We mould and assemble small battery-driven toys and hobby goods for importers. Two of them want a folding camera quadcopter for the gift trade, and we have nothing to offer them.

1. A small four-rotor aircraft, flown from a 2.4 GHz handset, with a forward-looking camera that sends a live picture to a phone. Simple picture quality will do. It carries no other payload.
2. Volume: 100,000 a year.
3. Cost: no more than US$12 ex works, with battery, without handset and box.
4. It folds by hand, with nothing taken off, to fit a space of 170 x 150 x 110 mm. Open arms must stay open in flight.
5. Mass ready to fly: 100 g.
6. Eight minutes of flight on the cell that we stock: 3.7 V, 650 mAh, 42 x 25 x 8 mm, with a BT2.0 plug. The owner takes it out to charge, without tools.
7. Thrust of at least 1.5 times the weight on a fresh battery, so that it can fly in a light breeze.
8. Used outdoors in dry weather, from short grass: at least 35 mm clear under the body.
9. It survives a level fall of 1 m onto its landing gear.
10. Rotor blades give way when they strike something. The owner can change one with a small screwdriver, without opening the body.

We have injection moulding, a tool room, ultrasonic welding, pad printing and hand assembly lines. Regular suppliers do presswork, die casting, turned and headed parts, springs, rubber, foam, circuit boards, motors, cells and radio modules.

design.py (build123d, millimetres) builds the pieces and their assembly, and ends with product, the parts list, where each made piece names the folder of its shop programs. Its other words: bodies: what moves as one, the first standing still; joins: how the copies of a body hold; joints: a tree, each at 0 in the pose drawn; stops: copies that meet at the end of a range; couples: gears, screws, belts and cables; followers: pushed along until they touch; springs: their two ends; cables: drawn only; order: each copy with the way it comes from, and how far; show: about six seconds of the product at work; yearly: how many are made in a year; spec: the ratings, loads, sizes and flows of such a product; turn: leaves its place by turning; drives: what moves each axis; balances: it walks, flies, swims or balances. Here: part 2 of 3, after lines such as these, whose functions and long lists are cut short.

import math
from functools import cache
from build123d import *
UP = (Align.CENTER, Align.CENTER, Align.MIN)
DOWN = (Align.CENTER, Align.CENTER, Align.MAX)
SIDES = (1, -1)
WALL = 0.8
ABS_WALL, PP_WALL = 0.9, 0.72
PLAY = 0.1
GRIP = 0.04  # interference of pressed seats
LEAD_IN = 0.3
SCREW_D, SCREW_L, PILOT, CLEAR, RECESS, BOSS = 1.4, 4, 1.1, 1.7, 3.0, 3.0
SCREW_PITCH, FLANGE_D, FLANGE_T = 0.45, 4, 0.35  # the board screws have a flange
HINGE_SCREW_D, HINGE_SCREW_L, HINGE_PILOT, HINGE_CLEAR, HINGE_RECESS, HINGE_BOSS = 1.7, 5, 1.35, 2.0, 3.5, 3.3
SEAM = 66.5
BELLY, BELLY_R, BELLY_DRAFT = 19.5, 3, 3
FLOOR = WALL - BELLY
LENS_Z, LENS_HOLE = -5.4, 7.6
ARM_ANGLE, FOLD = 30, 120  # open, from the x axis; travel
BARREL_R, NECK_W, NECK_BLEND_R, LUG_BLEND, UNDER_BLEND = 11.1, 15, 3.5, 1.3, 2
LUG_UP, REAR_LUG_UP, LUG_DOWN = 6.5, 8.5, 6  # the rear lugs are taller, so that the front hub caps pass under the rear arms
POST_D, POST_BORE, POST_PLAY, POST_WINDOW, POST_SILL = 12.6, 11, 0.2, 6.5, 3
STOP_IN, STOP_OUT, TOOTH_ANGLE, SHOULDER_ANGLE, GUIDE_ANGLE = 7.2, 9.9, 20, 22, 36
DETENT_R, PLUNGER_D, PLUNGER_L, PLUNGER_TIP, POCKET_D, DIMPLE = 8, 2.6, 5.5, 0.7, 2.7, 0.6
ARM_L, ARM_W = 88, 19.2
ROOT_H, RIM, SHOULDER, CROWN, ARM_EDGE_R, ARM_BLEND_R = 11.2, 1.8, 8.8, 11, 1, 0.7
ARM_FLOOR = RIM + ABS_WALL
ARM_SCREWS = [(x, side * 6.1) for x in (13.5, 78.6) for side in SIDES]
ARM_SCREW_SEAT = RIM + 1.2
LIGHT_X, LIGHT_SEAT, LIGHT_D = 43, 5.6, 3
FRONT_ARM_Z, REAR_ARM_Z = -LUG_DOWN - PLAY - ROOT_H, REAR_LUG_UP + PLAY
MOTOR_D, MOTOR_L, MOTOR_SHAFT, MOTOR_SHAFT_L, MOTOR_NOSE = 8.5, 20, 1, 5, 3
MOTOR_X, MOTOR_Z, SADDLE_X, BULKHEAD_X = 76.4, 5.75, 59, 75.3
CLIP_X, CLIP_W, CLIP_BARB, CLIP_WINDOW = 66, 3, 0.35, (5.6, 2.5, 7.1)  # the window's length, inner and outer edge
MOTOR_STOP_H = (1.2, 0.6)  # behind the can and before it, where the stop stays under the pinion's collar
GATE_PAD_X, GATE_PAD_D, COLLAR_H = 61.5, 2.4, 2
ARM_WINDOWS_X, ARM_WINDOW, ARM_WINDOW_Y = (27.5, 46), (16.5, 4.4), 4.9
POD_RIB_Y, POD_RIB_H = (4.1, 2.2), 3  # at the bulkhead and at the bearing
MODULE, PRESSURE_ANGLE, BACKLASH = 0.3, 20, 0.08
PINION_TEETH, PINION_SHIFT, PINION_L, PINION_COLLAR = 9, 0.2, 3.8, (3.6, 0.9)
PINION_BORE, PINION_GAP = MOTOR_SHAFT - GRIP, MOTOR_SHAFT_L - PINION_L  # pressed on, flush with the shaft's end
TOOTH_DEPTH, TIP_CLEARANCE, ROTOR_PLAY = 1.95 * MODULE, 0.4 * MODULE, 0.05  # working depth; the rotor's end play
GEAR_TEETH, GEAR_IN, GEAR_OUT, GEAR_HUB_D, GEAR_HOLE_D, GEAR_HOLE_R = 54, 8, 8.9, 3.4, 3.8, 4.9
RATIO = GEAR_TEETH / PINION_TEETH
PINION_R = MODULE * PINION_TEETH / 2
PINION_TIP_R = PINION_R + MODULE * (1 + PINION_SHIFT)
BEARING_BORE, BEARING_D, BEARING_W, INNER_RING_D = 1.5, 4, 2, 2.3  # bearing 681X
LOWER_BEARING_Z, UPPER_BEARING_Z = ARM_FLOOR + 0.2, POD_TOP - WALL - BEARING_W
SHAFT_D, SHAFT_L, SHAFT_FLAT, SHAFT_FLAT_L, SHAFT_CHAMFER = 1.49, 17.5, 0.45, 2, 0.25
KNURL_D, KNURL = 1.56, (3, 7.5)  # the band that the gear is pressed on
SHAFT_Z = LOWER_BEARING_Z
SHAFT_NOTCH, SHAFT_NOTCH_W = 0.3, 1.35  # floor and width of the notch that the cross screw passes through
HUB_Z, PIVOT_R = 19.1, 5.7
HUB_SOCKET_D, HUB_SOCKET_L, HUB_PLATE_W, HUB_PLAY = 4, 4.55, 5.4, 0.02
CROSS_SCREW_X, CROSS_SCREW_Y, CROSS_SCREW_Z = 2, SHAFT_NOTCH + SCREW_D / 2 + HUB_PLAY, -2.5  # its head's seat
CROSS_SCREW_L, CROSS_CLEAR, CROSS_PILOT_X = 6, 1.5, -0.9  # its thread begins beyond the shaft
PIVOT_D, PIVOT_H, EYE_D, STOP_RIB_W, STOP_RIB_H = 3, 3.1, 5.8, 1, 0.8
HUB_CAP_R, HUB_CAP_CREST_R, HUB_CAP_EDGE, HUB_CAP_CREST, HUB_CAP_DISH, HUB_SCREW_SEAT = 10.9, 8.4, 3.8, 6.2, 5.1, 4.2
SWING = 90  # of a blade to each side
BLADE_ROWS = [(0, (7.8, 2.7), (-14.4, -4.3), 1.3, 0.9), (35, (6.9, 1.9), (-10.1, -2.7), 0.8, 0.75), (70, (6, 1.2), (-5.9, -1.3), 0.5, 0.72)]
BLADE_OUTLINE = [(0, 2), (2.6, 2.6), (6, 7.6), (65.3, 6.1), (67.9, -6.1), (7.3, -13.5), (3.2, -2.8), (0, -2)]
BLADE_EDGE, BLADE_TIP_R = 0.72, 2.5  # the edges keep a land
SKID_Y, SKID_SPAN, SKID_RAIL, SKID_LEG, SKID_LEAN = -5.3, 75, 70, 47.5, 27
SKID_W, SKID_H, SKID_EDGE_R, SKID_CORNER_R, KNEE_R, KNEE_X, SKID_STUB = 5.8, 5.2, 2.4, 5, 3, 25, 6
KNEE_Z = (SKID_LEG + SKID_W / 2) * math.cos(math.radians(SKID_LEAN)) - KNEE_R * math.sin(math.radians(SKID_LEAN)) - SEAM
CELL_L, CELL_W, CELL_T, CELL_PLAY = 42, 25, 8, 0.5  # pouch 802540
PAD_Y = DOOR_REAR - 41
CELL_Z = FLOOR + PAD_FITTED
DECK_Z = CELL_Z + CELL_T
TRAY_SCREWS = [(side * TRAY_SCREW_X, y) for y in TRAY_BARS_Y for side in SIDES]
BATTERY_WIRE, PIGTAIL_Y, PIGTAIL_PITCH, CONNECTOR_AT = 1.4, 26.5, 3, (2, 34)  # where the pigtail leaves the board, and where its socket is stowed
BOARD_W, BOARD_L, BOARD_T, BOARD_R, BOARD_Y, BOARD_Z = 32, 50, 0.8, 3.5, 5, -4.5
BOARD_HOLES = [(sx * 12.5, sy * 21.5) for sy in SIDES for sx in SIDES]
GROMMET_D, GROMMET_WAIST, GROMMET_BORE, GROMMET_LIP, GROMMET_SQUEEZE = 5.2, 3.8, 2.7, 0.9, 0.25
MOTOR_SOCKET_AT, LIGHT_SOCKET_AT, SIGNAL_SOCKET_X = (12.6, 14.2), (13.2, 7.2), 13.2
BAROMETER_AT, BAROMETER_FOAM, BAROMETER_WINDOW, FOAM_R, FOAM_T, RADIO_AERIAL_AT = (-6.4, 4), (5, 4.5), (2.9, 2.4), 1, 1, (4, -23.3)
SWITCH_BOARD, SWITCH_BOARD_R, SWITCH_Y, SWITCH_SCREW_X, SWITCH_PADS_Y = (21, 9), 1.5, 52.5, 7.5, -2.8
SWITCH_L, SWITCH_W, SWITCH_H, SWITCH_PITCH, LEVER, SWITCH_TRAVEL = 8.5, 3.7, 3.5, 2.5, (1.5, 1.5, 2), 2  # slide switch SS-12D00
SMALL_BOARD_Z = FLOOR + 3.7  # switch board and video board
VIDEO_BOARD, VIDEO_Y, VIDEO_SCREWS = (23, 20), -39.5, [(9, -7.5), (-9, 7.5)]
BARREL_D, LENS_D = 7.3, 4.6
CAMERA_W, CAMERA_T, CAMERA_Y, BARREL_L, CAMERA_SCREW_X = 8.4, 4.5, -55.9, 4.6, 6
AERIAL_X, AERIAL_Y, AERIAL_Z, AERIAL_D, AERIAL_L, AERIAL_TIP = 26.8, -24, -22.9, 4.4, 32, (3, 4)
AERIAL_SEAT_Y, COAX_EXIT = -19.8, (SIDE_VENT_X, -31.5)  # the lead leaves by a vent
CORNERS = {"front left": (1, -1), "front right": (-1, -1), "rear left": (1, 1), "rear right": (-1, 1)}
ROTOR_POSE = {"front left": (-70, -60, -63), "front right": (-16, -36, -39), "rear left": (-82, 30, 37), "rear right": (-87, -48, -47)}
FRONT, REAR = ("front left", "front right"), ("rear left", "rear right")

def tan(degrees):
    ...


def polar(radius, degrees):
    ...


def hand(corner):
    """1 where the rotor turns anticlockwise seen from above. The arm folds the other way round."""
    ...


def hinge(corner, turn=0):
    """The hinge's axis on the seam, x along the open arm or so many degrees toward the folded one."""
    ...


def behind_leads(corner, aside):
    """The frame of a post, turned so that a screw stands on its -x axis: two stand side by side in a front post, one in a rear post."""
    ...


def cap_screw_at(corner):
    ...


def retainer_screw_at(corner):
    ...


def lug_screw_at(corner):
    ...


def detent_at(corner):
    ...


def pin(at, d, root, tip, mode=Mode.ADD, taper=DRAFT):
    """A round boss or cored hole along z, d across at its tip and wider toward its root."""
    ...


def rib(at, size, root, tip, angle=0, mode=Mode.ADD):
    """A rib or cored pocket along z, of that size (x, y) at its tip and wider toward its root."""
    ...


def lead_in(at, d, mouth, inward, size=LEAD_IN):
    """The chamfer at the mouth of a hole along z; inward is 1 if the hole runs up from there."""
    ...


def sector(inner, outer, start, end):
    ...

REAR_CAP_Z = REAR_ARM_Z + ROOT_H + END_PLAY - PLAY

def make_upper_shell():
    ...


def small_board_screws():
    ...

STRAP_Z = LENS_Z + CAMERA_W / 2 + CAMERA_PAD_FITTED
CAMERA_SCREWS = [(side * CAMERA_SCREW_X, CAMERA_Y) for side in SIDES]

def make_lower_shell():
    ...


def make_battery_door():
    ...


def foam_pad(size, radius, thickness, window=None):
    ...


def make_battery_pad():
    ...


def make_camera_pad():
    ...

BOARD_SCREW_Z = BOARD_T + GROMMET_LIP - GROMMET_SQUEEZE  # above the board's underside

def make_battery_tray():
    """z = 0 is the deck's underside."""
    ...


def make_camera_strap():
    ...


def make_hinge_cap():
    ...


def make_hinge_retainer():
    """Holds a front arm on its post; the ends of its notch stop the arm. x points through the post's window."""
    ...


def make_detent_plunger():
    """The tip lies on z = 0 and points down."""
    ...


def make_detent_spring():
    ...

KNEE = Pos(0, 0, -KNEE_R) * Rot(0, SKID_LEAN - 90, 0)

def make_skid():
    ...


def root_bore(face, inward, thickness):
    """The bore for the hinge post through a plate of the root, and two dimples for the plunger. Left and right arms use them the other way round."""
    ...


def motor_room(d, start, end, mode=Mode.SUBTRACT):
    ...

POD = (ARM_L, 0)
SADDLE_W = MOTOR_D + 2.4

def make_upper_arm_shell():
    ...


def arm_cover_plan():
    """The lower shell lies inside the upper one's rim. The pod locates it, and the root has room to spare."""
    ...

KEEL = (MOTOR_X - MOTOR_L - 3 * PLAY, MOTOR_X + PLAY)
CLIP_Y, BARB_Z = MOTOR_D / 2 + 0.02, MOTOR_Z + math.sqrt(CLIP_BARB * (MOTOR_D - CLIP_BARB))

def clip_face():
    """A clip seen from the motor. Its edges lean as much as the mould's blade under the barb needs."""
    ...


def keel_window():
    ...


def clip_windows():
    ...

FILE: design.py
@cache
def make_lower_arm_shell():
    with BuildPart() as shell:
        extrude(Pos(0, 0, RIM) * arm_cover_plan(), ABS_WALL)
        # two ribs carry the lower bearing; a keel under the motor, two saddles, and a stop at each end of the can
        for side in SIDES:
            start, end = Vector(BULKHEAD_X, side * POD_RIB_Y[0]), Vector(ARM_L - 1, side * POD_RIB_Y[1])
            rib(tuple((start + end) / 2)[:2], ((end - start).length, WALL), ARM_FLOOR, ARM_FLOOR + POD_RIB_H, -side * (end - start).get_angle(Vector(1, 0)))
        with BuildPart():
            motor_room(MOTOR_D + 0.4 + 2 * ABS_WALL, KEEL[0] - ABS_WALL, KEEL[1] + ABS_WALL, Mode.ADD)
            split(bisect_by=Plane.XY.offset(ARM_FLOOR), keep=Keep.BOTTOM)
        pin((GATE_PAD_X, 0), GATE_PAD_D, RIM, 0, taper=10)
        motor_room(MOTOR_D + 0.4, *KEEL)
        with BuildPart():
            for x, width, top in ((SADDLE_X, SADDLE_W, MOTOR_Z - 0.2), (BULKHEAD_X, ARM_W - 2 * WALL - 0.4, MOTOR_Z - PLAY / 2)):
                rib((x, 0), (WALL, width), ARM_FLOOR, top)
                with Locations((x, 0, ARM_FLOOR)):
                    Box(WALL, MOTOR_D * 0.8, ARM_FLOOR - RIM, align=DOWN)
                    Box(WALL, MOTOR_D * 0.5, ARM_FLOOR - 1.2, align=DOWN)
            motor_room(MOTOR_D - GRIP, *KEEL)
        for x, height in zip((KEEL[0] - ABS_WALL / 2, KEEL[1] + ABS_WALL / 2), MOTOR_STOP_H):
            with Locations((x, 0, ARM_FLOOR)):
                Box(ABS_WALL, MOTOR_D * 0.9, height, align=UP)
        for at in ARM_SCREWS:
            pin(at, RECESS + 2 * ABS_WALL - 0.2, ARM_FLOOR, ARM_SCREW_SEAT + ABS_WALL)
            pin(at, RECESS, RIM, ARM_SCREW_SEAT, Mode.SUBTRACT)
            pin(at, CLEAR, RIM, MOTOR_Z, Mode.SUBTRACT, taper=0)
        pin(POD, BEARING_D + 2 * ABS_WALL, ARM_FLOOR, LOWER_BEARING_Z + BEARING_W)
        pin(POD, BEARING_D + 2 * ABS_WALL - 0.5, LOWER_BEARING_Z + BEARING_W + POD_RIB_H, LOWER_BEARING_Z + BEARING_W, Mode.SUBTRACT, taper=30)
        pin(POD, BEARING_D - GRIP, LOWER_BEARING_Z, MOTOR_Z, Mode.SUBTRACT, taper=0)
        lead_in(POD, BEARING_D - GRIP, LOWER_BEARING_Z + BEARING_W, -1)
        pin(POD, INNER_RING_D + 0.7, ARM_FLOOR, MOTOR_Z, Mode.SUBTRACT, taper=0)
        pin((LIGHT_X, 0), LIGHT_D + 2 * ABS_WALL, ARM_FLOOR, LIGHT_SEAT)
        pin((LIGHT_X, 0), LIGHT_D + PLAY, RIM, LIGHT_SEAT, Mode.SUBTRACT, taper=0)
        with BuildSketch(Plane.XY.offset(RIM)):  # the rotor's draught comes in by the vents, and leaves behind the motor and under it
            with Locations(*[(x, side * ARM_WINDOW_Y) for x in ARM_WINDOWS_X for side in SIDES]):
                RectangleRounded(*ARM_WINDOW, 1.5)
        extrude(amount=ABS_WALL, mode=Mode.SUBTRACT)
        extrude(keel_window(), ARM_FLOOR, mode=Mode.SUBTRACT)
        # two clips over the can; each stands on a tongue of the floor, which bends with it, and has a window under its barb
        with BuildSketch(Plane.YZ.offset(CLIP_X)) as clips:
            Polygon((CLIP_Y, ARM_FLOOR), (CLIP_Y + WALL + 0.05, ARM_FLOOR), (CLIP_Y + WALL - 0.05, BARB_Z + 1.1), (CLIP_Y + 0.2, BARB_Z + 1.1),
                    (MOTOR_D / 2 - CLIP_BARB, BARB_Z + 0.2), (MOTOR_D / 2 - CLIP_BARB, BARB_Z), (CLIP_Y - 0.04, MOTOR_Z + 0.7), align=None)
            mirror(about=Plane.YZ)
        with BuildPart():
            extrude(clips.sketch, CLIP_W, dir=(1, 0, 0), both=True)
            extrude(clip_face(), ARM_W, both=True, mode=Mode.INTERSECT)
        extrude(clip_windows(), ARM_FLOOR, mode=Mode.SUBTRACT)
        pin((0, 0), POST_D + POST_PLAY + 2 * WALL, ARM_FLOOR, RIM + COLLAR_H)
        root_bore(RIM, 1, COLLAR_H)
        # the barrel's skirt goes on under the arm, and carries the tooth that meets the stops
        extrude(sector(BARREL_R - WALL, BARREL_R, -50, 50), RIM, dir=(0, 0, 1))
        extrude(sector(STOP_IN + 0.2, BARREL_R - WALL, -TOOTH_ANGLE / 2, TOOTH_ANGLE / 2).moved(Pos(0, 0, PLAY)), RIM - PLAY, dir=(0, 0, 1))
    return shell.part


def involute(angle):
    return math.tan(angle) - angle


PINION_BASE_R = PINION_R * math.cos(math.radians(PRESSURE_ANGLE))


def half_tooth(radius):
    """Half the angle of a pinion tooth at that radius, in radians."""
    on_pitch = (math.pi / 2 + 2 * PINION_SHIFT * tan(PRESSURE_ANGLE)) / PINION_TEETH
    return on_pitch + involute(math.radians(PRESSURE_ANGLE)) - involute(math.acos(min(PINION_BASE_R / radius, 1)))


@cache
def make_pinion():
    """The collar lies toward the motor."""
    root = PINION_TIP_R - TOOTH_DEPTH - TIP_CLEARANCE
    radii = [PINION_BASE_R + (PINION_TIP_R - PINION_BASE_R) * step for step in (0, 0.35, 1)]
    with BuildPart() as pinion:
        with BuildSketch():
            with BuildSketch(mode=Mode.PRIVATE) as tooth:
                with BuildLine():
                    flanks = [ThreePointArc([polar(r, side * math.degrees(half_tooth(r))) for r in radii]) for side in SIDES]
                    Line(flanks[0] @ 1, flanks[1] @ 1)
                    Polyline(flanks[0] @ 0, (0, 0), flanks[1] @ 0)
                make_face()
            Circle(root)
            with PolarLocations(0, PINION_TEETH):
                add(tooth.sketch)
        extrude(amount=PINION_L)
        pin((0, 0), PINION_COLLAR[0], 0, PINION_COLLAR[1], taper=0)
        pin((0, 0), PINION_BORE, 0, PINION_L, Mode.SUBTRACT, taper=0)
        lead_in((0, 0), PINION_BORE, 0, 1)
    return pinion.part


GEAR_WEB_Z = PINION_TIP_R + TIP_CLEARANCE  # above the pinion's axis
# The gear's hub stands on the lower bearing, with the teeth clear. Lift raises it by the end play, against the upper bearing.
GEAR_FOOT, GEAR_TOP = LOWER_BEARING_Z + BEARING_W - MOTOR_Z, UPPER_BEARING_Z - ROTOR_PLAY - MOTOR_Z


def crown_tooth(radius):
    """A crown tooth's section at that radius: there it is a rack whose pressure angle suits its own pitch."""
    rolling = radius / RATIO
    slope = math.tan(math.acos(PINION_BASE_R / rolling))
    on_pitch = math.pi * radius / GEAR_TEETH - rolling * half_tooth(rolling) - BACKLASH / 2
    levels = (PINION_TIP_R - TOOTH_DEPTH, GEAR_WEB_Z)
    flank = [(on_pitch + (z - rolling) * slope, z) for z in levels]
    with BuildSketch(Plane.YZ.offset(radius)) as section:
        Polygon(*flank, *[(-y, z) for y, z in flank[::-1]], align=None)
    return section.sketch


@cache
def make_crown_gear():
    """z = 0 is the height of the pinion's axis; the teeth point down."""
    with BuildPart() as tooth:
        loft([crown_tooth(GEAR_IN), crown_tooth(GEAR_OUT)], ruled=True)
    with BuildPart() as gear:
        with BuildSketch(Plane.XY.offset(GEAR_WEB_Z)):
            Circle(GEAR_OUT + PLAY)
            with PolarLocations(GEAR_HOLE_R, 6):
                Circle(GEAR_HOLE_D / 2, mode=Mode.SUBTRACT)
        extrude(amount=WALL)
        with PolarLocations(0, GEAR_TEETH):
            add(tooth.part)
        for end, way in ((GEAR_FOOT, -1), (GEAR_TOP, 1)):  # the hub's ends touch the inner rings only
            pin((0, 0), GEAR_HUB_D - 0.2, GEAR_WEB_Z, end - way * 0.5)
            pin((0, 0), INNER_RING_D, end - way * 0.5, end, taper=40)
        pin((0, 0), SHAFT_D + 0.01, GEAR_FOOT, GEAR_TOP, Mode.SUBTRACT, taper=0)
        lead_in((0, 0), SHAFT_D + 0.01, GEAR_TOP, -1, 0.15)
    return gear.part


SHAFT_NOTCH_Z = HUB_Z + CROSS_SCREW_Z - SHAFT_Z


@cache
def make_rotor_shaft():
    with BuildPart() as shaft:
        Cylinder(SHAFT_D / 2, SHAFT_L, align=UP)
        chamfer(shaft.edges().filter_by(GeomType.CIRCLE), SHAFT_CHAMFER)
        pin((0, 0), KNURL_D, *KNURL, taper=0)
        with Locations((0, 0, KNURL[0])):
            Cone(SHAFT_D / 2, KNURL_D / 2, LEAD_IN, align=DOWN)
        with Locations((0, SHAFT_FLAT, SHAFT_L)):  # the flat drives the hub, and lines its cross hole up with the notch
            Box(SHAFT_D, SHAFT_D, SHAFT_FLAT_L, align=(Align.CENTER, Align.MIN, Align.MAX), mode=Mode.SUBTRACT)
        with Locations((0, SHAFT_NOTCH, SHAFT_NOTCH_Z)):
            Box(SHAFT_D, SHAFT_D, SHAFT_NOTCH_W, align=(Align.CENTER, Align.MIN, Align.CENTER), mode=Mode.SUBTRACT)
    return shaft.part


# ---------------------------------------------------------------- rotors

PIVOTS = [(side * PIVOT_R, 0) for side in SIDES]
SHAFT_END = SHAFT_Z + SHAFT_L - HUB_Z
CROSS_BOSS_END = CROSS_SCREW_X - CROSS_SCREW_L + 0.3


@cache
def make_rotor_hub():
    with BuildPart() as hub:
        with BuildSketch():
            SlotCenterToCenter(2 * PIVOT_R, HUB_PLATE_W)
        extrude(amount=-ABS_WALL)
        pin((0, 0), HUB_SOCKET_D - 0.2, -ABS_WALL, -HUB_SOCKET_L)
        pin((0, 0), HUB_SOCKET_D - 0.6, 0, SHAFT_END + ABS_WALL)
        Box(2 * PIVOT_R, STOP_RIB_W, STOP_RIB_H, align=UP)
        for at in PIVOTS:
            pin(at, PIVOT_D, 0, PIVOT_H, taper=0)
            pin(at, PILOT, -ABS_WALL, PIVOT_H, Mode.SUBTRACT, taper=0)
        chamfer(hub.edges().filter_by(GeomType.CIRCLE).group_by(Axis.Z)[-1].group_by(SortBy.RADIUS)[-1], 0.2)
        with BuildSketch(Plane.YZ.offset(CROSS_BOSS_END)):  # the cross screw seats on this boss, passes through the shaft's notch and holds in the far side
            with Locations((CROSS_SCREW_Y, CROSS_SCREW_Z)):
                Circle(BOSS / 2)
                Rectangle(BOSS, -CROSS_SCREW_Z - ABS_WALL, align=(Align.CENTER, Align.MIN))
        extrude(amount=CROSS_SCREW_X - CROSS_BOSS_END)
        pin((0, 0), SHAFT_D + 2 * HUB_PLAY, -HUB_SOCKET_L, SHAFT_END, Mode.SUBTRACT, taper=0)
        with Locations((0, SHAFT_FLAT + HUB_PLAY, SHAFT_END)):
            Box(SHAFT_D, SHAFT_D / 3, SHAFT_FLAT_L - 2 * PLAY, align=(Align.CENTER, Align.MIN, Align.MAX))
        lead_in((0, 0), SHAFT_D + 2 * HUB_PLAY, -HUB_SOCKET_L, 1)
        with Locations(Location((CROSS_BOSS_END, CROSS_SCREW_Y, CROSS_SCREW_Z), (0, 90, 0))):
            Cylinder(PILOT / 2, CROSS_SCREW_X - CROSS_BOSS_END, align=UP, mode=Mode.SUBTRACT)
            with Locations((0, 0, CROSS_PILOT_X - CROSS_BOSS_END)):
                Cylinder(CROSS_CLEAR / 2, CROSS_SCREW_X - CROSS_PILOT_X, align=UP, mode=Mode.SUBTRACT)
    return hub.part


@cache
def make_hub_cap():
    crest, dish = (HUB_CAP_CREST_R, HUB_CAP_CREST), (0, HUB_CAP_DISH)
    with BuildPart() as cap:
        with BuildSketch(Plane.XZ) as profile:
            with BuildLine():
                TangentArc(dish, crest, tangent=(1, 0))
                SagittaArc(crest, (HUB_CAP_R, HUB_CAP_EDGE + 0.8), 0.25)
                Polyline((HUB_CAP_R, HUB_CAP_EDGE + 0.8), (HUB_CAP_R, HUB_CAP_EDGE), (HUB_CAP_R - PP_WALL, HUB_CAP_EDGE), (crest[0], crest[1] - PP_WALL - 0.1))
                TangentArc((0, dish[1] - PP_WALL), (crest[0], crest[1] - PP_WALL - 0.1), tangent=(1, 0))
                Line((0, dish[1] - PP_WALL), dish)
            make_face()
            fillet(profile.vertices().sort_by(Axis.Y)[-1], 1.2)
        revolve(axis=Axis.Z)
        for at in PIVOTS:
            pin(at, RECESS + 2 * WALL - 0.2, HUB_CAP_DISH + 0.1, PIVOT_H)
            pin(at, RECESS, HUB_CAP_CREST, HUB_SCREW_SEAT, Mode.SUBTRACT)
            pin(at, CLEAR, PIVOT_H, HUB_CAP_CREST, Mode.SUBTRACT, taper=0)
    return cap.part


def blade_line(row, lift, reach=1.08):
    """Three points on a section's camber line, or on its upper (lift 1) or lower (-1) face."""
    x, lead, trail, camber, thick = row
    lead, trail = Vector(x, *lead), Vector(x, *trail)
    middle, half = (lead + trail) / 2, (lead - trail) / 2 * reach
    upright = lift / 2 * half.length / half.Y  # from a thickness square to the chord
    edge = Vector(0, 0, upright * BLADE_EDGE)
    return middle + half + edge, middle + Vector(0, 0, camber + upright * thick), middle - half + edge


@cache
def make_anticlockwise_blade():
    with BuildPart() as blade:
        sections = []
        for row in BLADE_ROWS:
            with BuildLine(mode=Mode.PRIVATE) as section:
                top, bottom = ThreePointArc(*blade_line(row, 1)), ThreePointArc(*blade_line(row, -1))
                Line(top @ 0, bottom @ 0)
                Line(top @ 1, bottom @ 1)
            sections.append(Face(section.wire()))
        loft(sections)
        with BuildSketch() as outline:
            Polygon(*BLADE_OUTLINE[::-1], align=None)
            fillet(outline.vertices().sort_by(Axis.X)[-2:], BLADE_TIP_R)
            fillet([outline.vertices().sort_by(Axis.Y)[k] for k in (0, -1)], 0.8)
        extrude(amount=10, both=True, mode=Mode.INTERSECT)
        pin((0, 0), EYE_D, -EYE_D, 0, Mode.SUBTRACT, taper=0)
        pin((0, 0), EYE_D, 0, PIVOT_H - 2 * PLAY, taper=0)
        with Locations((STOP_RIB_W / 2, 0, STOP_RIB_H + PLAY)):  # the step that meets the hub's rib
            Box(EYE_D, EYE_D + 1, EYE_D, align=(Align.MAX, Align.CENTER, Align.MAX), mode=Mode.SUBTRACT)
        pin((0, 0), PIVOT_D + 2 * PLAY, -EYE_D, EYE_D, Mode.SUBTRACT, taper=0)
    return blade.part


@cache
def make_clockwise_blade():
    with BuildPart() as blade:
        add(mirror(make_anticlockwise_blade(), Plane.XZ, mode=Mode.PRIVATE))
    return blade.part


# ---------------------------------------------------------------- boards and their mounts


@cache
def make_flight_board():
    with BuildPart() as board:
        with BuildSketch():
            RectangleRounded(BOARD_W, BOARD_L, BOARD_R)
            with Locations(*BOARD_HOLES):
                Circle(GROMMET_WAIST / 2, mode=Mode.SUBTRACT)
        extrude(amount=BOARD_T)
    return board.part


SWITCH_PIN_HOLE = 0.9


@cache
def make_switch_board():
    with BuildPart() as board:
        with BuildSketch():
            RectangleRounded(*SWITCH_BOARD, SWITCH_BOARD_R)
            with GridLocations(2 * SWITCH_SCREW_X, 0, 2, 1):
                Circle(CLEAR / 2, mode=Mode.SUBTRACT)
            with GridLocations(SWITCH_PITCH, 0, 3, 1):
                Circle(SWITCH_PIN_HOLE / 2, mode=Mode.SUBTRACT)
        extrude(amount=BOARD_T)
    return board.part


@cache
def make_board_grommet():
    with BuildPart() as grommet:
        Cylinder(GROMMET_WAIST / 2, BOARD_T, align=UP)
        with Locations((0, 0, -GROMMET_LIP), (0, 0, BOARD_T)):
            Cylinder(GROMMET_D / 2, GROMMET_LIP, align=UP)
        fillet([grommet.edges().sort_by(Axis.Z)[k] for k in (0, -1)], 0.4)
        Hole(GROMMET_BORE / 2)
    return grommet.part


@cache
def make_barometer_collar():
    return foam_pad(BAROMETER_FOAM, FOAM_R, FOAM_T, BAROMETER_WINDOW)


@cache
def make_barometer_foam():
    """Keeps the rotors' draught and the light from the sensor."""
    return foam_pad(BAROMETER_FOAM, FOAM_R, 2 * FOAM_T)


# ---------------------------------------------------------------- bought parts


@cache
def make_screw(d, length):
    """Pan head tapping screw with a cross recess."""
    with BuildPart() as screw:
        Cylinder(0.95 * d, 0.83 * d, align=UP)
        fillet(screw.edges().sort_by(Axis.Z)[-1], 0.35 * d)
        with Locations((0, 0, 0.83 * d)), PolarLocations(0, 2, angular_range=180):
            Box(d, 0.22 * d, 0.45 * d, align=DOWN, mode=Mode.SUBTRACT)
        pin((0, 0), d, 0, 0.8 * d - length, taper=0)
        with Locations((0, 0, -length)):
            Cone(0.1 * d, d / 2, 0.8 * d, align=UP)
    return screw.part


@cache
def make_flange_screw():
    with BuildPart() as screw:
        add(make_screw(SCREW_D, SCREW_L))
        Cylinder(FLANGE_D / 2, FLANGE_T, align=UP)
    return screw.part


@cache
def make_motor():
    with BuildPart() as can:
        Cylinder(MOTOR_D / 2, MOTOR_L, align=DOWN)
        fillet(can.edges().group_by(Axis.Z)[-1], 0.4)
        Cylinder(MOTOR_NOSE / 2, 0.5, align=UP)
        with Locations((0, 0, -MOTOR_L)):  # the brush plate lies inside the rim
            Cylinder(MOTOR_D / 2 - 0.5, 0.8, mode=Mode.SUBTRACT)
        with Locations((0, 0, 0.5)):
            Hole(MOTOR_SHAFT / 2 + 0.03, MOTOR_L - 1.5)
    return can.part


@cache
def make_motor_shaft():
    with BuildPart() as shaft:
        with Locations((0, 0, MOTOR_SHAFT_L)):
            Cylinder(MOTOR_SHAFT / 2, MOTOR_SHAFT_L + MOTOR_L - 3, align=DOWN)
        chamfer(shaft.edges().group_by(Axis.Z)[-1], 0.1)
    return shaft.part


@cache
def make_bearing_ring(bore, outside):
    with BuildPart() as ring:
        Cylinder(outside / 2, BEARING_W, align=UP)
        Hole(bore / 2)
        chamfer(ring.edges().filter_by(GeomType.CIRCLE), 0.05)
    return ring.part


@cache
def make_light():
    """A 3 mm LED that hangs by its flange on z = 0, with clipped legs."""
    with BuildPart() as light:
        Cylinder(LIGHT_D / 2, 4.2, align=DOWN)
        fillet(light.edges().sort_by(Axis.Z)[0], LIGHT_D / 2 - 0.1)
        Cylinder(1.9, 1, align=UP)
        with GridLocations(0, 2.54, 1, 2):
            Box(0.5, 0.5, 2.2, align=UP)
    return light.part


@cache
def make_battery():
    with BuildPart() as cell:
        Box(CELL_W, CELL_L, CELL_T, align=UP)
        fillet(cell.edges().filter_by(Axis.Y), 1.8)
        fillet(cell.faces().sort_by(Axis.Y)[0].edges(), 0.8)
        with Locations((0, CELL_L / 2 - 4, CELL_T)):  # the step over the protection board
            Box(CELL_W, 4, 1.5, align=(Align.CENTER, Align.MIN, Align.MAX), mode=Mode.SUBTRACT)
    return cell.part


@cache
def make_video_board():
    with BuildPart() as board:
        with BuildSketch():
            RectangleRounded(*VIDEO_BOARD, 1)
            with Locations(*VIDEO_SCREWS):
                Circle(CLEAR / 2, mode=Mode.SUBTRACT)
        extrude(amount=BOARD_T)
        for at, size in (((-1, 1), (8, 8, 1)), ((-1, -7.5), (10, 3.5, 1.2)), ((7.5, 1), (4, 4, 0.9)), ((8, 7), (2.6, 2.6, 1.3)), ((-8.5, 0), (3.5, 5, 1)), ((0, 8), (7, 2.5, 1.5))):
            with Locations((*at, BOARD_T)):  # encoder, ribbon socket, radio, aerial socket, memory, supply terminals
                Box(*size, align=UP)
    return board.part


@cache
def make_camera():
    """It looks along +z from the middle of its square holder."""
    front = CAMERA_T / 2 + BARREL_L
    with BuildPart() as camera:
        Box(CAMERA_W, CAMERA_W, CAMERA_T)
        pin((0, 0), BARREL_D, 0, front, taper=0)
        pin((0, 0), LENS_D + 0.6, front, front - 0.7, Mode.SUBTRACT, taper=45)
        pin((0, 0), LENS_D, front, front - 1.7, Mode.SUBTRACT, taper=0)
    return camera.part


@cache
def make_lens():
    seat = CAMERA_T / 2 + BARREL_L - 1.7
    with BuildPart() as lens:
        with BuildSketch(Plane.XZ):
            with BuildLine():
                Polyline((0, seat + 1.6), (0, seat), (LENS_D / 2, seat), (LENS_D / 2, seat + 1))
                TangentArc((0, seat + 1.6), (LENS_D / 2, seat + 1), tangent=(1, 0))
            make_face()
        revolve(axis=Axis.Z)
    return lens.part


@cache
def make_aerial():
    """A sleeve dipole in heat-shrink tube, along z."""
    tip_d, tip_l = AERIAL_TIP
    with BuildPart() as aerial:
        Cylinder(tip_d / 2, AERIAL_L, align=UP)
        fillet(aerial.edges().sort_by(Axis.Z)[-1], 1)
        pin((0, 0), AERIAL_D, 0, AERIAL_L - tip_l - 1, taper=0)
        pin((0, 0), tip_d, AERIAL_L - tip_l - 1, AERIAL_L - tip_l, taper=35)
        for z in (AERIAL_L - tip_l - 2.2, AERIAL_L - tip_l - 11):  # collars
            pin((0, 0), AERIAL_D + 0.4, z, z + 1, taper=0)
    return aerial.part


@cache
def make_switch():
    with BuildPart() as body:
        Box(SWITCH_L, SWITCH_W, SWITCH_H, align=UP)
        with Locations((0, 0, SWITCH_H)):
            Box(LEVER[0] + SWITCH_TRAVEL, LEVER[1] + 0.2, 1, align=DOWN, mode=Mode.SUBTRACT)
        with GridLocations(SWITCH_PITCH, 0, 3, 1):
            Box(0.6, 0.4, 2, align=DOWN)
    return body.part


@cache
def make_switch_lever():
    with BuildPart() as lever:
        with Locations((-SWITCH_TRAVEL / 2, 0, SWITCH_H - 0.95)):
            Box(LEVER[0], LEVER[1], LEVER[2] + 0.95, align=UP)
    return lever.part


# Board sockets: pitch, width less the pins' span, depth, height, how far the plug stands out
PH = (2, 3.9, 4.5, 6, 2)  # JST PH
PICOBLADE = (1.25, 3, 3.2, 4.2, 1.3)  # Molex PicoBlade
SOCKET_WALL = 0.5
POWER_W, POWER_T, POWER_L, POWER_IN, POWER_OUT, POWER_PITCH = 7.4, 4, 7, 4.5, 5, 3  # BT2.0 plug of one-cell packs


@cache
def make_socket(family, ways):
    pitch, ends, depth, height, _ = family
    width = ends + pitch * (ways - 1)
    with BuildPart() as socket:
        Box(width, depth, height, align=UP)
        with Locations((0, 0, 1.2)):
            Box(width - 2 * SOCKET_WALL, depth - 2 * SOCKET_WALL, height, align=UP, mode=Mode.SUBTRACT)
        with Locations((0, depth / 2, 2)):  # keyway
            Box(1, depth / 2, height, align=UP, mode=Mode.SUBTRACT)
    return socket.part


@cache
def make_plug(family, ways):
    pitch, ends, depth, height, proud = family
    width = ends + pitch * (ways - 1)
    with BuildPart() as plug:
        with Locations((0, 0, 1.2)):
            Box(width - 2 * SOCKET_WALL + GRIP, depth - 2 * SOCKET_WALL + GRIP, height + proud - 1.2, align=UP)
        with Locations((0, 0, height + proud)):  # grip
            Box(width, depth, 0.7, align=DOWN)
        with Locations((0, depth / 2 - SOCKET_WALL, 2.2)):  # key
            Box(0.8, 2 * SOCKET_WALL, height - 2, align=UP)
    return plug.part


def power_section(inset):
    with BuildSketch(Plane.XZ) as section:
        Rectangle(POWER_W - 2 * inset, POWER_T - 2 * inset)
        chamfer(section.vertices().group_by(Axis.X)[0], 1.1 - inset / 2)  # the two cut corners are its key
    return section.sketch


@cache
def make_battery_socket():
    """Its mouth lies on y = 0 and faces +y."""
    with BuildPart() as socket:
        extrude(power_section(0), POWER_L, dir=(0, -1, 0))
        extrude(power_section(SOCKET_WALL), POWER_IN, dir=(0, -1, 0), mode=Mode.SUBTRACT)
    return socket.part


@cache
def make_battery_plug():
    with BuildPart() as plug:
        extrude(power_section(0), POWER_OUT, dir=(0, 1, 0))
        extrude(power_section(SOCKET_WALL - GRIP / 2), POWER_IN, dir=(0, -1, 0))
    return plug.part


# ---------------------------------------------------------------- where everything stands

BODY = Pos(0, 0, SEAM)
FLIP = Rot(180, 0, 0)
FLIGHT_BOARD = BODY * Pos(0, BOARD_Y, BOARD_Z)
BATTERY_SOCKET = BODY * Pos(*CONNECTOR_AT, FLOOR + POWER_T / 2) * Rot(0, 0, -90)
CAMERA = BODY * Pos(0, CAMERA_Y, LENS_Z) * Rot(90, 0, 0)
SWITCH = BODY * Pos(0, SWITCH_Y, SMALL_BOARD_Z) * FLIP
BLADES = [(corner, k) for corner in CORNERS for k in (0, 1)]


def arm(corner):
    return BODY * hinge(corner) * Pos(0, 0, FRONT_ARM_Z if corner in FRONT else REAR_ARM_Z)


def spindle(corner):
    """The rotor's axis at the foot of the arm, x toward the first blade's pivot."""
    return Location((arm(corner) * Pos(*POD)).position, ROTOR_POSE[corner][0])


def hub(corner):
    return spindle(corner) * Pos(0, 0, HUB_Z)


def blade(corner, k):
    return hub(corner) * Rot(0, 0, 180 * k) * Pos(PIVOT_R, 0) * Rot(0, 0, ROTOR_POSE[corner][1 + k])


def motor(corner):
    return arm(corner) * Pos(MOTOR_X, 0, MOTOR_Z) * Rot(0, 90, 0)


def gear(corner):
    """A tooth gap lies over the pinion, whose top tooth stands in it."""
    return arm(corner) * Pos(*POD, MOTOR_Z) * Rot(0, 0, 180 / GEAR_TEETH)


def plunger(corner):
    """The plunger's tip in its dimple; z points into the lug."""
    if corner in FRONT:
        return BODY * Pos(*detent_at(corner), FRONT_ARM_Z + ROOT_H - DIMPLE)
    return BODY * Pos(*detent_at(corner), REAR_ARM_Z + RIM + DIMPLE) * FLIP


def cap(corner):
    return BODY * behind_leads(corner, 1) * Pos(0, 0, LUG_UP if corner in FRONT else REAR_CAP_Z)


def hinge_screw(corner):
    """Keeps an arm on its post, from inside the open shell: it draws on a front arm's retainer, or a rear arm's cap."""
    if corner in FRONT:
        return BODY * Pos(*retainer_screw_at(corner), WALL - LUG_DOWN)
    return BODY * Pos(*cap_screw_at(corner), REAR_LUG_UP - WALL) * FLIP


def lug_screw(corner):
    """Closes the body from below: into a front cap, or a boss of the upper shell."""
    return BODY * Pos(*((*cap_screw_at(corner), -LUG_DOWN) if corner in FRONT else (*lug_screw_at(corner), -WALL))) * FLIP


def skid(side):
    return BODY * Pos(side * KNEE_X, SKID_Y, KNEE_Z) * Rot(0, 0, 90 - side * 90) * KNEE.inverse()


def socket(x, y):
    """Upright on the flight board, the pins in a row along y and the keyway outward."""
    return FLIGHT_BOARD * Location((x, y, BOARD_T), -math.copysign(90, x))


def corner_socket(corner, at):
    return socket(*(side * size for side, size in zip(CORNERS[corner], at)))


def motor_socket(corner):
    """Pin 1, the cell's plus, lies toward the board's nearer end."""
    return corner_socket(corner, MOTOR_SOCKET_AT) * Rot(0, 0, 90 - 90 * hand(corner))


BEARING_SEATS = [arm(corner) * Pos(*POD, z) for corner in CORNERS for z in (LOWER_BEARING_Z, UPPER_BEARING_Z)]

BODY_SCREWS = [*[(*at, STRAP_Z + WALL) for at in CAMERA_SCREWS], *[(*at, SMALL_BOARD_Z + BOARD_T) for at in small_board_screws()], *[(*at, DECK_Z + WALL) for at in TRAY_SCREWS]]

if __name__ == "__main__":
    screw, large_screw = make_screw(SCREW_D, SCREW_L), make_screw(HINGE_SCREW_D, HINGE_SCREW_L)
    assembly = Compound(children=[
        BODY * make_lower_shell(),  # Lower shell-1
        BODY * make_upper_shell(),  # Upper shell-1
        BODY * make_battery_door(),  # Battery door-1
        BODY * Pos(0, PAD_Y, FLOOR) * make_battery_pad(),  # Battery pad-1
        BODY * Pos(0, 0, DECK_Z) * make_battery_tray(),  # Battery tray-1
        BODY * Pos(0, 0, CELL_Z) * make_battery(),  # Battery-1
        *[skid(side) * make_skid() for side in SIDES],  # Skid
        CAMERA * make_camera(),  # Camera-1
        CAMERA * make_lens(),  # Camera lens-1
        BODY * Pos(0, CAMERA_Y, STRAP_Z) * make_camera_strap(),  # Camera strap-1
        BODY * Pos(0, CAMERA_Y, STRAP_Z - FOAM_T) * make_camera_pad(),  # Camera pad-1
        BODY * Pos(0, VIDEO_Y, SMALL_BOARD_Z) * make_video_board(),  # Video board-1
        BODY * Pos(AERIAL_X, AERIAL_Y, AERIAL_Z) * Rot(-90, 0, 0) * make_aerial(),  # Video aerial-1
        BODY * Pos(0, SWITCH_Y, SMALL_BOARD_Z) * make_switch_board(),  # Switch board-1
        SWITCH * make_switch(),  # Power switch-1
        SWITCH * make_switch_lever(),  # Power switch lever-1
        *[BODY * Pos(*at) * screw for at in BODY_SCREWS],  # Body screw
        FLIGHT_BOARD * make_flight_board(),  # Flight board-1
        *[FLIGHT_BOARD * Pos(*at) * make_board_grommet() for at in BOARD_HOLES],  # Board grommet
        *[FLIGHT_BOARD * Pos(*at, BOARD_SCREW_Z) * make_flange_screw() for at in BOARD_HOLES],  # Board screw
        FLIGHT_BOARD * Pos(*BAROMETER_AT, BOARD_T) * make_barometer_collar(),  # Barometer collar-1
        FLIGHT_BOARD * Pos(*BAROMETER_AT, BOARD_T + FOAM_T) * make_barometer_foam(),  # Barometer foam-1
        BATTERY_SOCKET * make_battery_socket(),  # Battery socket-1
        BATTERY_SOCKET * make_battery_plug(),  # Battery plug-1
        *[motor_socket(corner) * make_socket(PH, 2) for corner in CORNERS],  # Motor socket
        *[motor_socket(corner) * make_plug(PH, 2) for corner in CORNERS],  # Motor plug
        *[corner_socket(corner, LIGHT_SOCKET_AT) * make_socket(PICOBLADE, 2) for corner in CORNERS],  # Light socket
        *[corner_socket(corner, LIGHT_SOCKET_AT) * make_plug(PICOBLADE, 2) for corner in CORNERS],  # Light plug
        socket(SIGNAL_SOCKET_X, 0) * make_socket(PICOBLADE, 3),  # Switch socket-1
        socket(SIGNAL_SOCKET_X, 0) * make_plug(PICOBLADE, 3),  # Switch plug-1
        socket(-SIGNAL_SOCKET_X, 0) * make_socket(PICOBLADE, 4),  # Video socket-1
        socket(-SIGNAL_SOCKET_X, 0) * make_plug(PICOBLADE, 4),  # Video plug-1
        *[cap(corner) * make_hinge_cap() for corner in CORNERS],  # Hinge cap
        *[BODY * hinge(corner, FOLD / 2) * Pos(0, 0, FRONT_ARM_Z) * make_hinge_retainer() for corner in FRONT],  # Hinge retainer
        *[hinge_screw(corner) * large_screw for corner in CORNERS],  # Hinge screw
        *[lug_screw(corner) * large_screw for corner in CORNERS],  # Lug screw
        *[plunger(corner) * make_detent_plunger() for corner in CORNERS],  # Detent plunger
        *[plunger(corner) * Pos(0, 0, PLUNGER_L) * make_detent_spring() for corner in CORNERS],  # Detent spring
        *[arm(corner) * make_upper_arm_shell() for corner in CORNERS],  # Upper arm shell
        *[arm(corner) * make_lower_arm_shell() for corner in CORNERS],  # Lower arm shell
        *[arm(corner) * Pos(*at, ARM_SCREW_SEAT) * FLIP * screw for corner in CORNERS for at in ARM_SCREWS],  # Arm screw
        *[arm(corner) * Pos(LIGHT_X, 0, LIGHT_SEAT) * make_light() for corner in FRONT],  # Front light
        *[arm(corner) * Pos(LIGHT_X, 0, LIGHT_SEAT) * make_light() for corner in REAR],  # Rear light
        *[motor(corner) * make_motor() for corner in CORNERS if hand(corner) < 0],  # Clockwise motor
        *[motor(corner) * make_motor_shaft() for corner in CORNERS if hand(corner) < 0],  # Clockwise motor shaft
        *[motor(corner) * make_motor() for corner in CORNERS if hand(corner) > 0],  # Anticlockwise motor
        *[motor(corner) * make_motor_shaft() for corner in CORNERS if hand(corner) > 0],  # Anticlockwise motor shaft
        *[motor(corner) * Pos(0, 0, PINION_GAP) * Rot(0, 0, 180) * make_pinion() for corner in CORNERS],  # Pinion
        *[gear(corner) * make_crown_gear() for corner in CORNERS],  # Crown gear
        *[spindle(corner) * Pos(0, 0, SHAFT_Z) * make_rotor_shaft() for corner in CORNERS],  # Rotor shaft
        *[seat * make_bearing_ring(INNER_RING_D + 0.1, BEARING_D) for seat in BEARING_SEATS],  # Bearing outer ring
        *[seat * make_bearing_ring(BEARING_BORE, INNER_RING_D) for seat in BEARING_SEATS],  # Bearing inner ring
        *[hub(corner) * make_rotor_hub() for corner in CORNERS],  # Rotor hub
        *[hub(corner) * Pos(CROSS_SCREW_X, CROSS_SCREW_Y, CROSS_SCREW_Z) * Rot(0, 90, 0) * make_screw(SCREW_D, CROSS_SCREW_L) for corner in CORNERS],  # Cross screw
        *[blade(corner, k) * make_clockwise_blade() for corner, k in BLADES if hand(corner) < 0],  # Clockwise blade
        *[blade(corner, k) * make_anticlockwise_blade() for corner, k in BLADES if hand(corner) > 0],  # Anticlockwise blade
        *[hub(corner) * make_hub_cap() for corner in CORNERS],  # Hub cap
        *[hub(corner) * Pos(*at, HUB_SCREW_SEAT) * screw for corner in CORNERS for at in PIVOTS],  # Blade screw
    ])


# ---------------------------------------------------------------- the product

Z, DOWNWARD = [0, 0, 1], [0, 0, -1]
PARK = 20  # folded blades point so far outward of their arm, clear of the body


def point(place, *at):
    return list((place * Pos(*at or (0, 0, 0))).position)


def heading(place, *way):
    return list(((place * Pos(*way)).position - place.position).normalized())


def of(corner, piece, each=1):
    """The name of a corner's copy of a piece, or the names of its several copies."""
    first = list(CORNERS).index(corner) * each
    names = [f"{piece}-{first + k + 1}" for k in range(each)]
    return names if each > 1 else names[0]


def copies(piece, first, last):
    return [f"{piece}-{k}" for k in range(first, last + 1)]


def light_of(corner):
    return f"Front light-{FRONT.index(corner) + 1}" if corner in FRONT else f"Rear light-{REAR.index(corner) + 1}"


def motor_of(corner):
    """Can and shaft. Seen from the shaft's end, a motor turns the way its rotor does from above."""
    name = f"{'Anticlockwise' if hand(corner) > 0 else 'Clockwise'} motor"
    number = [other for other in CORNERS if hand(other) == hand(corner)].index(corner) + 1
    return [f"{name}-{number}", f"{name} shaft-{number}"]


def blade_of(corner, k):
    alike = [pair for pair in BLADES if hand(pair[0]) == hand(corner)]
    return f"{'Anticlockwise' if hand(corner) > 0 else 'Clockwise'} blade-{alike.index((corner, k)) + 1}"


def swung(corner, *angles):
    """Joint values that stand a rotor's blades at those angles from the radial line."""
    return {f"{corner} blade {k + 1}": angle - ROTOR_POSE[corner][1 + k] for k, angle in enumerate(angles)}


def parked(corner, turns=0):
    """Joint values that lay both blades back along the arm."""
    angle = hinge(corner).orientation.Z + 90 - hand(corner) * PARK - ROTOR_POSE[corner][0]
    return {f"{corner} rotor": round(hand(corner) * angle % 360) + 360 * turns, **swung(corner, SWING, -SWING)}


def corner_bodies(corner):
    return {
        f"{corner} arm": [of(corner, "Upper arm shell"), of(corner, "Lower arm shell"), *of(corner, "Arm screw", len(ARM_SCREWS)), light_of(corner), motor_of(corner)[0], *of(corner, "Bearing outer ring", 2)],
        f"{corner} motor": [motor_of(corner)[1], of(corner, "Pinion")],
        f"{corner} rotor": [*[of(corner, piece) for piece in ("Rotor shaft", "Crown gear", "Rotor hub", "Cross screw", "Hub cap")], *of(corner, "Blade screw", 2), *of(corner, "Bearing inner ring", 2)],
        **{f"{corner} blade {k + 1}": [blade_of(corner, k)] for k in (0, 1)},
        f"{corner} detent": [of(corner, "Detent plunger")],
    }


def detent_pair(corner):
    return [of(corner, "Detent plunger"), of(corner, "Upper arm shell" if corner in FRONT else "Lower arm shell")]


def corner_joints(corner):
    limb, rotor = f"{corner} arm", f"{corner} rotor"
    return [
        {"name": f"{corner} fold", "type": "hinge", "on": "frame", "moves": limb, "at": point(arm(corner), 0, 0, ROOT_H / 2), "axis": [0, 0, -hand(corner)],
         "range": [0, FOLD], "after": parked(corner), "holds_by": detent_pair(corner)},
        {"name": f"{corner} detent", "type": "slide", "on": "frame", "moves": f"{corner} detent", "at": point(plunger(corner)), "axis": heading(plunger(corner), *Z), "range": [0, DIMPLE + PLAY]},
        {"name": rotor, "type": "hinge", "on": limb, "moves": rotor, "at": point(gear(corner)), "axis": [0, 0, hand(corner)]},
        {"name": f"{corner} motor", "type": "hinge", "on": limb, "moves": f"{corner} motor", "at": point(motor(corner)), "axis": heading(arm(corner), hand(corner), 0, 0)},
        *[{"name": name, "type": "hinge", "on": rotor, "moves": name, "at": point(blade(corner, k), 0, 0, PIVOT_H / 2), "axis": Z, "range": [straight - SWING, straight + SWING]}
          for k, (name, straight) in enumerate(swung(corner, 0, 0).items())],
    ]


def corner_stops(corner):
    shoulder = f"Hinge retainer-{FRONT.index(corner) + 1}" if corner in FRONT else "Upper shell-1"
    return [
        *[{"joint": f"{corner} fold", "at": end, "between": [of(corner, "Lower arm shell"), shoulder]} for end in (0, FOLD)],
        *[{"joint": name, "at": straight + side * SWING, "between": [blade_of(corner, k), of(corner, "Rotor hub")]}
          for k, (name, straight) in enumerate(swung(corner, 0, 0).items()) for side in SIDES],
    ]


def corner_joins(corner):
    lower, upper = of(corner, "Lower arm shell"), of(corner, "Upper arm shell")
    return [
        [motor_of(corner)[0], lower, "snap"],  # and bedded on a bead of silicone in the keel, which keeps the can from turning and peels for a change
        [light_of(corner), lower, "glue"],
        *[[ring, shell, "press"] for ring, shell in zip(of(corner, "Bearing outer ring", 2), (lower, upper))],
        [of(corner, "Pinion"), motor_of(corner)[1], "press"],
        [of(corner, "Crown gear"), of(corner, "Rotor shaft"), "press"],
    ]


def put(names, way=None, travel=12):
    step = {"put": [names] if isinstance(names, str) else list(names)}
    return {**step, "from": way, "travel": travel} if way else step


def arm_steps(corner):
    """One arm, with its drive and rotor, is built aside."""
    lower, upper = zip(of(corner, "Bearing outer ring", 2), of(corner, "Bearing inner ring", 2))
    return [
        {"group": f"{corner} motor", "steps": [put(motor_of(corner)), put(of(corner, "Pinion"), heading(arm(corner), 1, 0, 0), 6)]},
        {"group": f"{corner} gear", "steps": [put(of(corner, "Rotor shaft")), put(of(corner, "Crown gear"), DOWNWARD)]},
        {"group": f"{corner} lid", "steps": [put(of(corner, "Upper arm shell")), put(upper, DOWNWARD, 14)]},
        {"group": f"{corner} arm", "steps": [
            put(of(corner, "Lower arm shell")), put(lower, Z), put(light_of(corner), Z), put(f"@{corner} motor", Z), put(f"@{corner} gear", Z), put(f"@{corner} lid", Z, 24),
            put(of(corner, "Arm screw", len(ARM_SCREWS)), DOWNWARD), put(of(corner, "Rotor hub"), Z), put(of(corner, "Cross screw"), heading(hub(corner), 1, 0, 0), 12),
            put(blade_of(corner, 0), Z), put(blade_of(corner, 1), Z), put(of(corner, "Hub cap"), Z), put(of(corner, "Blade screw", 2), Z)]},
    ]


def hang_arm(corner):
    """Each arm is screwed fast on its post before the next one goes on."""
    way, back, keeper = (DOWNWARD, Z, "Hinge retainer") if corner in FRONT else (Z, DOWNWARD, "Hinge cap")
    return [put(of(corner, "Detent spring"), way), put(of(corner, "Detent plunger"), way), put(f"@{corner} arm", way, 16), put(of(corner, keeper), way, 14), put(of(corner, "Hinge screw"), back)]


def via(body, place, at, way):
    return [body, point(place, *at), heading(place, *way)]


def into_plug(place, family, ways, k):
    """The last stretch of the lead in a plug's k-th way."""
    pitch, _, _, height, proud = family
    return via("frame", place, ((k - (ways - 1) / 2) * pitch, 0, height + proud), DOWNWARD)


MOTOR_WIRE, THIN_WIRE = 0.8, 0.6  # over the sleeve


def arm_leads(corner):
    """Two leads of the motor and two of the light: along the arm, through the post's window and bore, and through the lug's neck to the board."""
    limb, root, lug, window = f"{corner} arm", arm(corner), BODY * hinge(corner), BODY * hinge(corner, FOLD / 2)
    (sx, sy), fold = CORNERS[corner], -hand(corner)
    up, foot, mouth = (1, FRONT_ARM_Z, 1 - LUG_DOWN) if corner in FRONT else (-1, REAR_ARM_Z, REAR_LUG_UP - 1.5)
    colours = (("red", "blue") if hand(corner) < 0 else ("white", "black")) + ("red", "black")
    leads = []
    for k, (colour, layer) in enumerate(zip(colours, (-1.3, -0.4, 0.45, 1.15))):
        side, level = SIDES[k % 2], 6.3 + layer
        if k < 2:
            start = [via(limb, root, (MOTOR_X - MOTOR_L + 0.4, side * 1.7, MOTOR_Z), (-1, 0, 0)), via(limb, root, (LIGHT_X, side * 3.6, level), (-1, 0, 0))]
            at, place, family, over = MOTOR_SOCKET_AT, motor_socket(corner), PH, 12
        else:
            start = [via(limb, root, (LIGHT_X - 0.25, side * 1.27, LIGHT_SEAT + 1.8), (-1, 0, 0))]
            at, place, family, over = LIGHT_SOCKET_AT, corner_socket(corner, LIGHT_SOCKET_AT), PICOBLADE, 14
        leads.append({"d": MOTOR_WIRE if k < 2 else THIN_WIRE, "finish": f"{colour} plastic", "through": [
            *start,
            via(limb, root, (26, 0, level), (-1, 0, 0)),
            via(limb, root, (13, 0, level), (-1, 0, 0)),
            via("frame", window, (6.6, 0, foot + level), (-1, 0, 0)),
            via("frame", window, (2.3 + up * layer, 0, mouth), (0, 0, up)),
            via("frame", lug, (-DETENT_R, fold * (4.4 + up * layer), up), (-1, 0, 0)),
            via("frame", lug, (-17, fold * (2.5 + up * layer), up + 1), (-1, 0, 0.2)),
            via("frame", FLIGHT_BOARD, (sx * (at[0] + side * 0.5), sy * (at[1] + 7), over), (0, -sy, 0)),
            into_plug(place, family, 2, k % 2)]})
    return leads


def battery_leads():
    """The pigtail comes down from the board through the tray's keyholes and lies in a loop behind the cell. It is long enough
    to bring its socket 25 out of the hatch, where the cell's plug is pulled by hand."""
    leads, level, stowed = [], DECK_Z - 4.4, FLOOR + POWER_T / 2
    for side, colour in zip(SIDES, ("black", "red")):
        x, pole, loop = side * PIGTAIL_PITCH / 2, side * POWER_PITCH / 2, 5.3 + side * 0.8
        centre = (CONNECTOR_AT[0] - POWER_L - 1, CONNECTOR_AT[1] + 5)
        pigtail = [via("frame", BODY, (x, PIGTAIL_Y, BOARD_Z), DOWNWARD), via("frame", BODY, (x, PIGTAIL_Y, DECK_Z), DOWNWARD), via("frame", BODY, (x, PIGTAIL_Y + 4.4, level), (0, 1, 0)),
                   via("frame", BODY, (centre[0] + loop, centre[1], level), (0, 1, 0)), via("frame", BODY, (centre[0], centre[1] + loop, level), (-1, 0, 0)),
                   via("frame", BODY, (centre[0] - loop, centre[1], level - 1.4), (0, -1, -0.3)), via("frame", BATTERY_SOCKET, (pole, -POWER_L, 0), (0, 1, 0))]
        tail = [via("frame", BODY, (3.5 + side * 1.2, CELL_L / 2, stowed), (0, 1, 0)), via("frame", BODY, (11.2 - side * 0.8, 30 - side, stowed), (0, 1, 0)),
                via("frame", BATTERY_SOCKET, (pole, POWER_OUT, 0), (0, -1, 0))]
        leads += [{"d": BATTERY_WIRE, "finish": f"{colour} silicone", "through": way} for way in (pigtail, tail)]
    return leads


def body_leads():
    deck = SMALL_BOARD_Z + BOARD_T
    switch = [{"d": THIN_WIRE, "finish": f"{colour} plastic", "through": [
        via("frame", BODY, (x, SWITCH_Y + SWITCH_PADS_Y, deck), Z), via("frame", BODY, (6 + x / 2, 36, 8), (0, -1, 0)), via("frame", BODY, (9 + x / 2, 10, 9), (0.4, -1, 0)),
        into_plug(socket(SIGNAL_SOCKET_X, 0), PICOBLADE, 3, k)]} for k, x, colour in ((0, 0, "red"), (2, SWITCH_PITCH, "orange"))]
    video = [{"d": THIN_WIRE, "finish": f"{colour} plastic", "through": [
        via("frame", BODY, (1.5 * (k - 1.5), VIDEO_Y + 8, deck + 1.5), Z), via("frame", BODY, (0.7 * k - 6, -20, 9), (-0.3, 1, 0)), via("frame", BODY, (0.7 * k - 10, -5, 9.5), (-0.4, 1, 0)),
        into_plug(socket(-SIGNAL_SOCKET_X, 0), PICOBLADE, 4, k)]} for k, colour in enumerate(("red", "black", "yellow", "white"))]
    ribbon = {"d": 0.3, "finish": "orange plastic", "through": [
        via("frame", BODY, (0, CAMERA_Y + CAMERA_T / 2, LENS_Z - 2), (0, 1, 0)), via("frame", BODY, (0, VIDEO_Y - 12, deck + 3), DOWNWARD), via("frame", BODY, (0, VIDEO_Y - 9.25, deck + 0.6), (0, 1, 0))]}
    coax = {"d": 0.8, "finish": "black plastic", "through": [
        via("frame", BODY, (9.3, VIDEO_Y + 7, deck + 0.9), (1, 0, 0)), via("frame", BODY, (*COAX_EXIT, WALL / 2 - BELLY), DOWNWARD),
        via("frame", BODY, (COAX_EXIT[0] + 3, COAX_EXIT[1] + 2, AERIAL_Z), (1, 0.8, 0)), via("frame", BODY, (AERIAL_X, AERIAL_Y, AERIAL_Z), (0, 1, 0))]}
    x, y = RADIO_AERIAL_AT
    whip = {"d": 0.8, "finish": "grey plastic", "through": [  # a quarter wave at 2.4 GHz
        via("frame", FLIGHT_BOARD, (x, y, BOARD_T), Z), via("frame", FLIGHT_BOARD, (x, y - 6, 8), (0, -1, 0)), via("frame", FLIGHT_BOARD, (x, y - 26, 8), (0, -1, 0))]}
    return [*battery_leads(), *switch, *video, ribbon, coax, whip]


def made(folder, material, finish="#2b2a30 plastic", **more):
    return {"folder": folder, "material": material, "finish": finish, **more}


def bought(name, material, finish, grams, **more):
    return {"bought": name, "material": material, "finish": finish, "grams": grams, **more}


def tapping(d, length):
    return {"bought": f"TAPPING {d}x{length}", "finish": "nickel"}


MOTORS = {way: f"coreless motor 8.5 x 20, shaft 1, 3.7 V, 46000 rpm, {way.lower()}, {leads} leads" for way, leads in (("Clockwise", "red and blue"), ("Anticlockwise", "white and black"))}
BEARING = "ball bearing 681X ZZ, 1.5 x 4 x 2"
SLIDE_SWITCH = "miniature slide switch SS-12D00G2, 0.5 A"
CAMERA_MODULE = "camera module 0.3 megapixel with lens and flat cable"
SOCKETS = [*copies("Motor socket", 1, 4), *copies("Light socket", 1, 4), "Switch socket-1", "Video socket-1"]
PLUGS = [name.replace("socket", "plug") for name in SOCKETS]

product = {
    "name": "Folding mini camera quadcopter",
    "yearly": 100000,
    "pieces": {
        "Lower shell": made("lower_shell", "ABS"),
        "Upper shell": made("upper_shell", "ABS"),
        "Battery door": made("battery_door", "ABS"),
        "Battery pad": made("battery_pad", "foam", "black foam"),
        "Battery tray": made("battery_tray", "PP"),
        "Camera strap": made("camera_strap", "HIPS"),
        "Camera pad": made("camera_pad", "foam", "black foam"),
        "Skid": made("skid", "PP"),
        "Hinge cap": made("hinge_cap", "PP"),
        "Hinge retainer": made("hinge_retainer", "HIPS"),
        "Detent plunger": made("detent_plunger", "acetal (POM)", "white plastic"),
        "Detent spring": made("detent_spring", "stainless steel 304", "steel"),
        "Upper arm shell": made("upper_arm_shell", "PP"),
        "Lower arm shell": made("lower_arm_shell", "ABS"),
        "Pinion": made("pinion", "PA6", "white plastic"),
        "Crown gear": made("crown_gear", "acetal (POM)", "white plastic"),
        "Rotor shaft": made("rotor_shaft", "stainless steel 304", "steel"),
        "Rotor hub": made("rotor_hub", "ABS"),
        "Hub cap": made("hub_cap", "PP"),
        "Clockwise blade": made("clockwise_blade", "PP"),
        "Anticlockwise blade": made("anticlockwise_blade", "PP"),
        "Flight board": made("flight_board", "FR4", "green"),
        "Switch board": made("switch_board", "FR4", "green"),
        "Board grommet": made("board_grommet", "silicone", "light blue rubber"),
        "Barometer collar": made("barometer_collar", "foam", "black foam"),
        "Barometer foam": made("barometer_foam", "foam", "black foam"),
        "Battery": bought("lithium polymer pouch cell 802540, 3.7 V, 0.65 Ah, 25 C, with protection board and thermistor", "foil pouch, lithium polymer", "silver foil", 15.3),
        **{f"{way} motor": bought(name, "steel, nickel plated", "nickel", 5.47) for way, name in MOTORS.items()},
        **{f"{way} motor shaft": bought(name, "stainless steel", "steel", 0.18) for way, name in MOTORS.items()},
        "Bearing outer ring": bought(BEARING, "stainless steel", "steel", 0.09),
        "Bearing inner ring": bought(BEARING, "stainless steel", "steel", 0.03),
        "Camera": bought(CAMERA_MODULE, "plastic", "black plastic", 0.5),
        "Camera lens": bought(CAMERA_MODULE, "glass", "clear", 0.05),
        "Video board": bought("Wi-Fi video transmitter module 2.4 GHz, 3.7 V 0.8 W", "FR4", "blue", 1.6),
        "Video aerial": bought("sleeve dipole aerial 2.4 GHz on coaxial lead", "brass tube in heat-shrink", "black plastic", 0.5),
        "Power switch": bought(SLIDE_SWITCH, "zinc steel", "zinc steel", 0.24),
        "Power switch lever": bought(SLIDE_SWITCH, "pom", "black plastic", 0.02),
        "Front light": bought("LED 3 mm, white, 10 mA, on leads", "epoxy", "clear", 0.06),
        "Rear light": bought("LED 3 mm, red, 10 mA, on leads", "epoxy", "red plastic", 0.06),
        "Battery socket": bought("BT2.0 socket on a 40 mm pigtail, 2 poles, 9 A", "PA6", "white plastic", 0.3),
        "Battery plug": bought("BT2.0 plug, 2 poles, 9 A", "PA6", "white plastic", 0.25),
        "Motor socket": bought("JST B2B-PH-K socket, 2 poles, 2 A", "PA6", "white plastic", 0.12),
        "Motor plug": bought("JST PHR-2 plug, 2 poles, 2 A", "PA6", "white plastic", 0.08),
        "Light socket": bought("Molex PicoBlade 53047-0210 socket, 2 poles, 1 A", "PA6", "white plastic", 0.05),
        "Light plug": bought("Molex PicoBlade 51021-0200 plug, 2 poles, 1 A", "PA6", "white plastic", 0.03),
        "Switch socket": bought("Molex PicoBlade 53047-0310 socket, 3 poles, 1 A", "PA6", "white plastic", 0.06),
        "Switch plug": bought("Molex PicoBlade 51021-0300 plug, 3 poles, 1 A", "PA6", "white plastic", 0.04),
        "Video socket": bought("Molex PicoBlade 53047-0410 socket, 4 poles, 1 A", "PA6", "white plastic", 0.08),
        "Video plug": bought("Molex PicoBlade 51021-0400 plug, 4 poles, 1 A", "PA6", "white plastic", 0.05),
        **{name: tapping(SCREW_D, SCREW_L) for name in ("Body screw", "Arm screw", "Blade screw")},
        "Cross screw": tapping(SCREW_D, CROSS_SCREW_L),
        "Board screw": bought(f"flange head tapping screw {SCREW_D} x {SCREW_L}", "steel, nickel plated", "nickel", 0.11,
                              threads=[{"male": True, "d": SCREW_D, "pitch": -SCREW_PITCH, "from": [0, 0, 0], "to": [0, 0, -SCREW_L]}]),
        **{name: tapping(HINGE_SCREW_D, HINGE_SCREW_L) for name in ("Hinge screw", "Lug screw")},
    },
    "bodies": {"frame": ["Lower shell-1", "Upper shell-1"], "switch": ["Power switch lever-1"], **{name: held for corner in CORNERS for name, held in corner_bodies(corner).items()}},
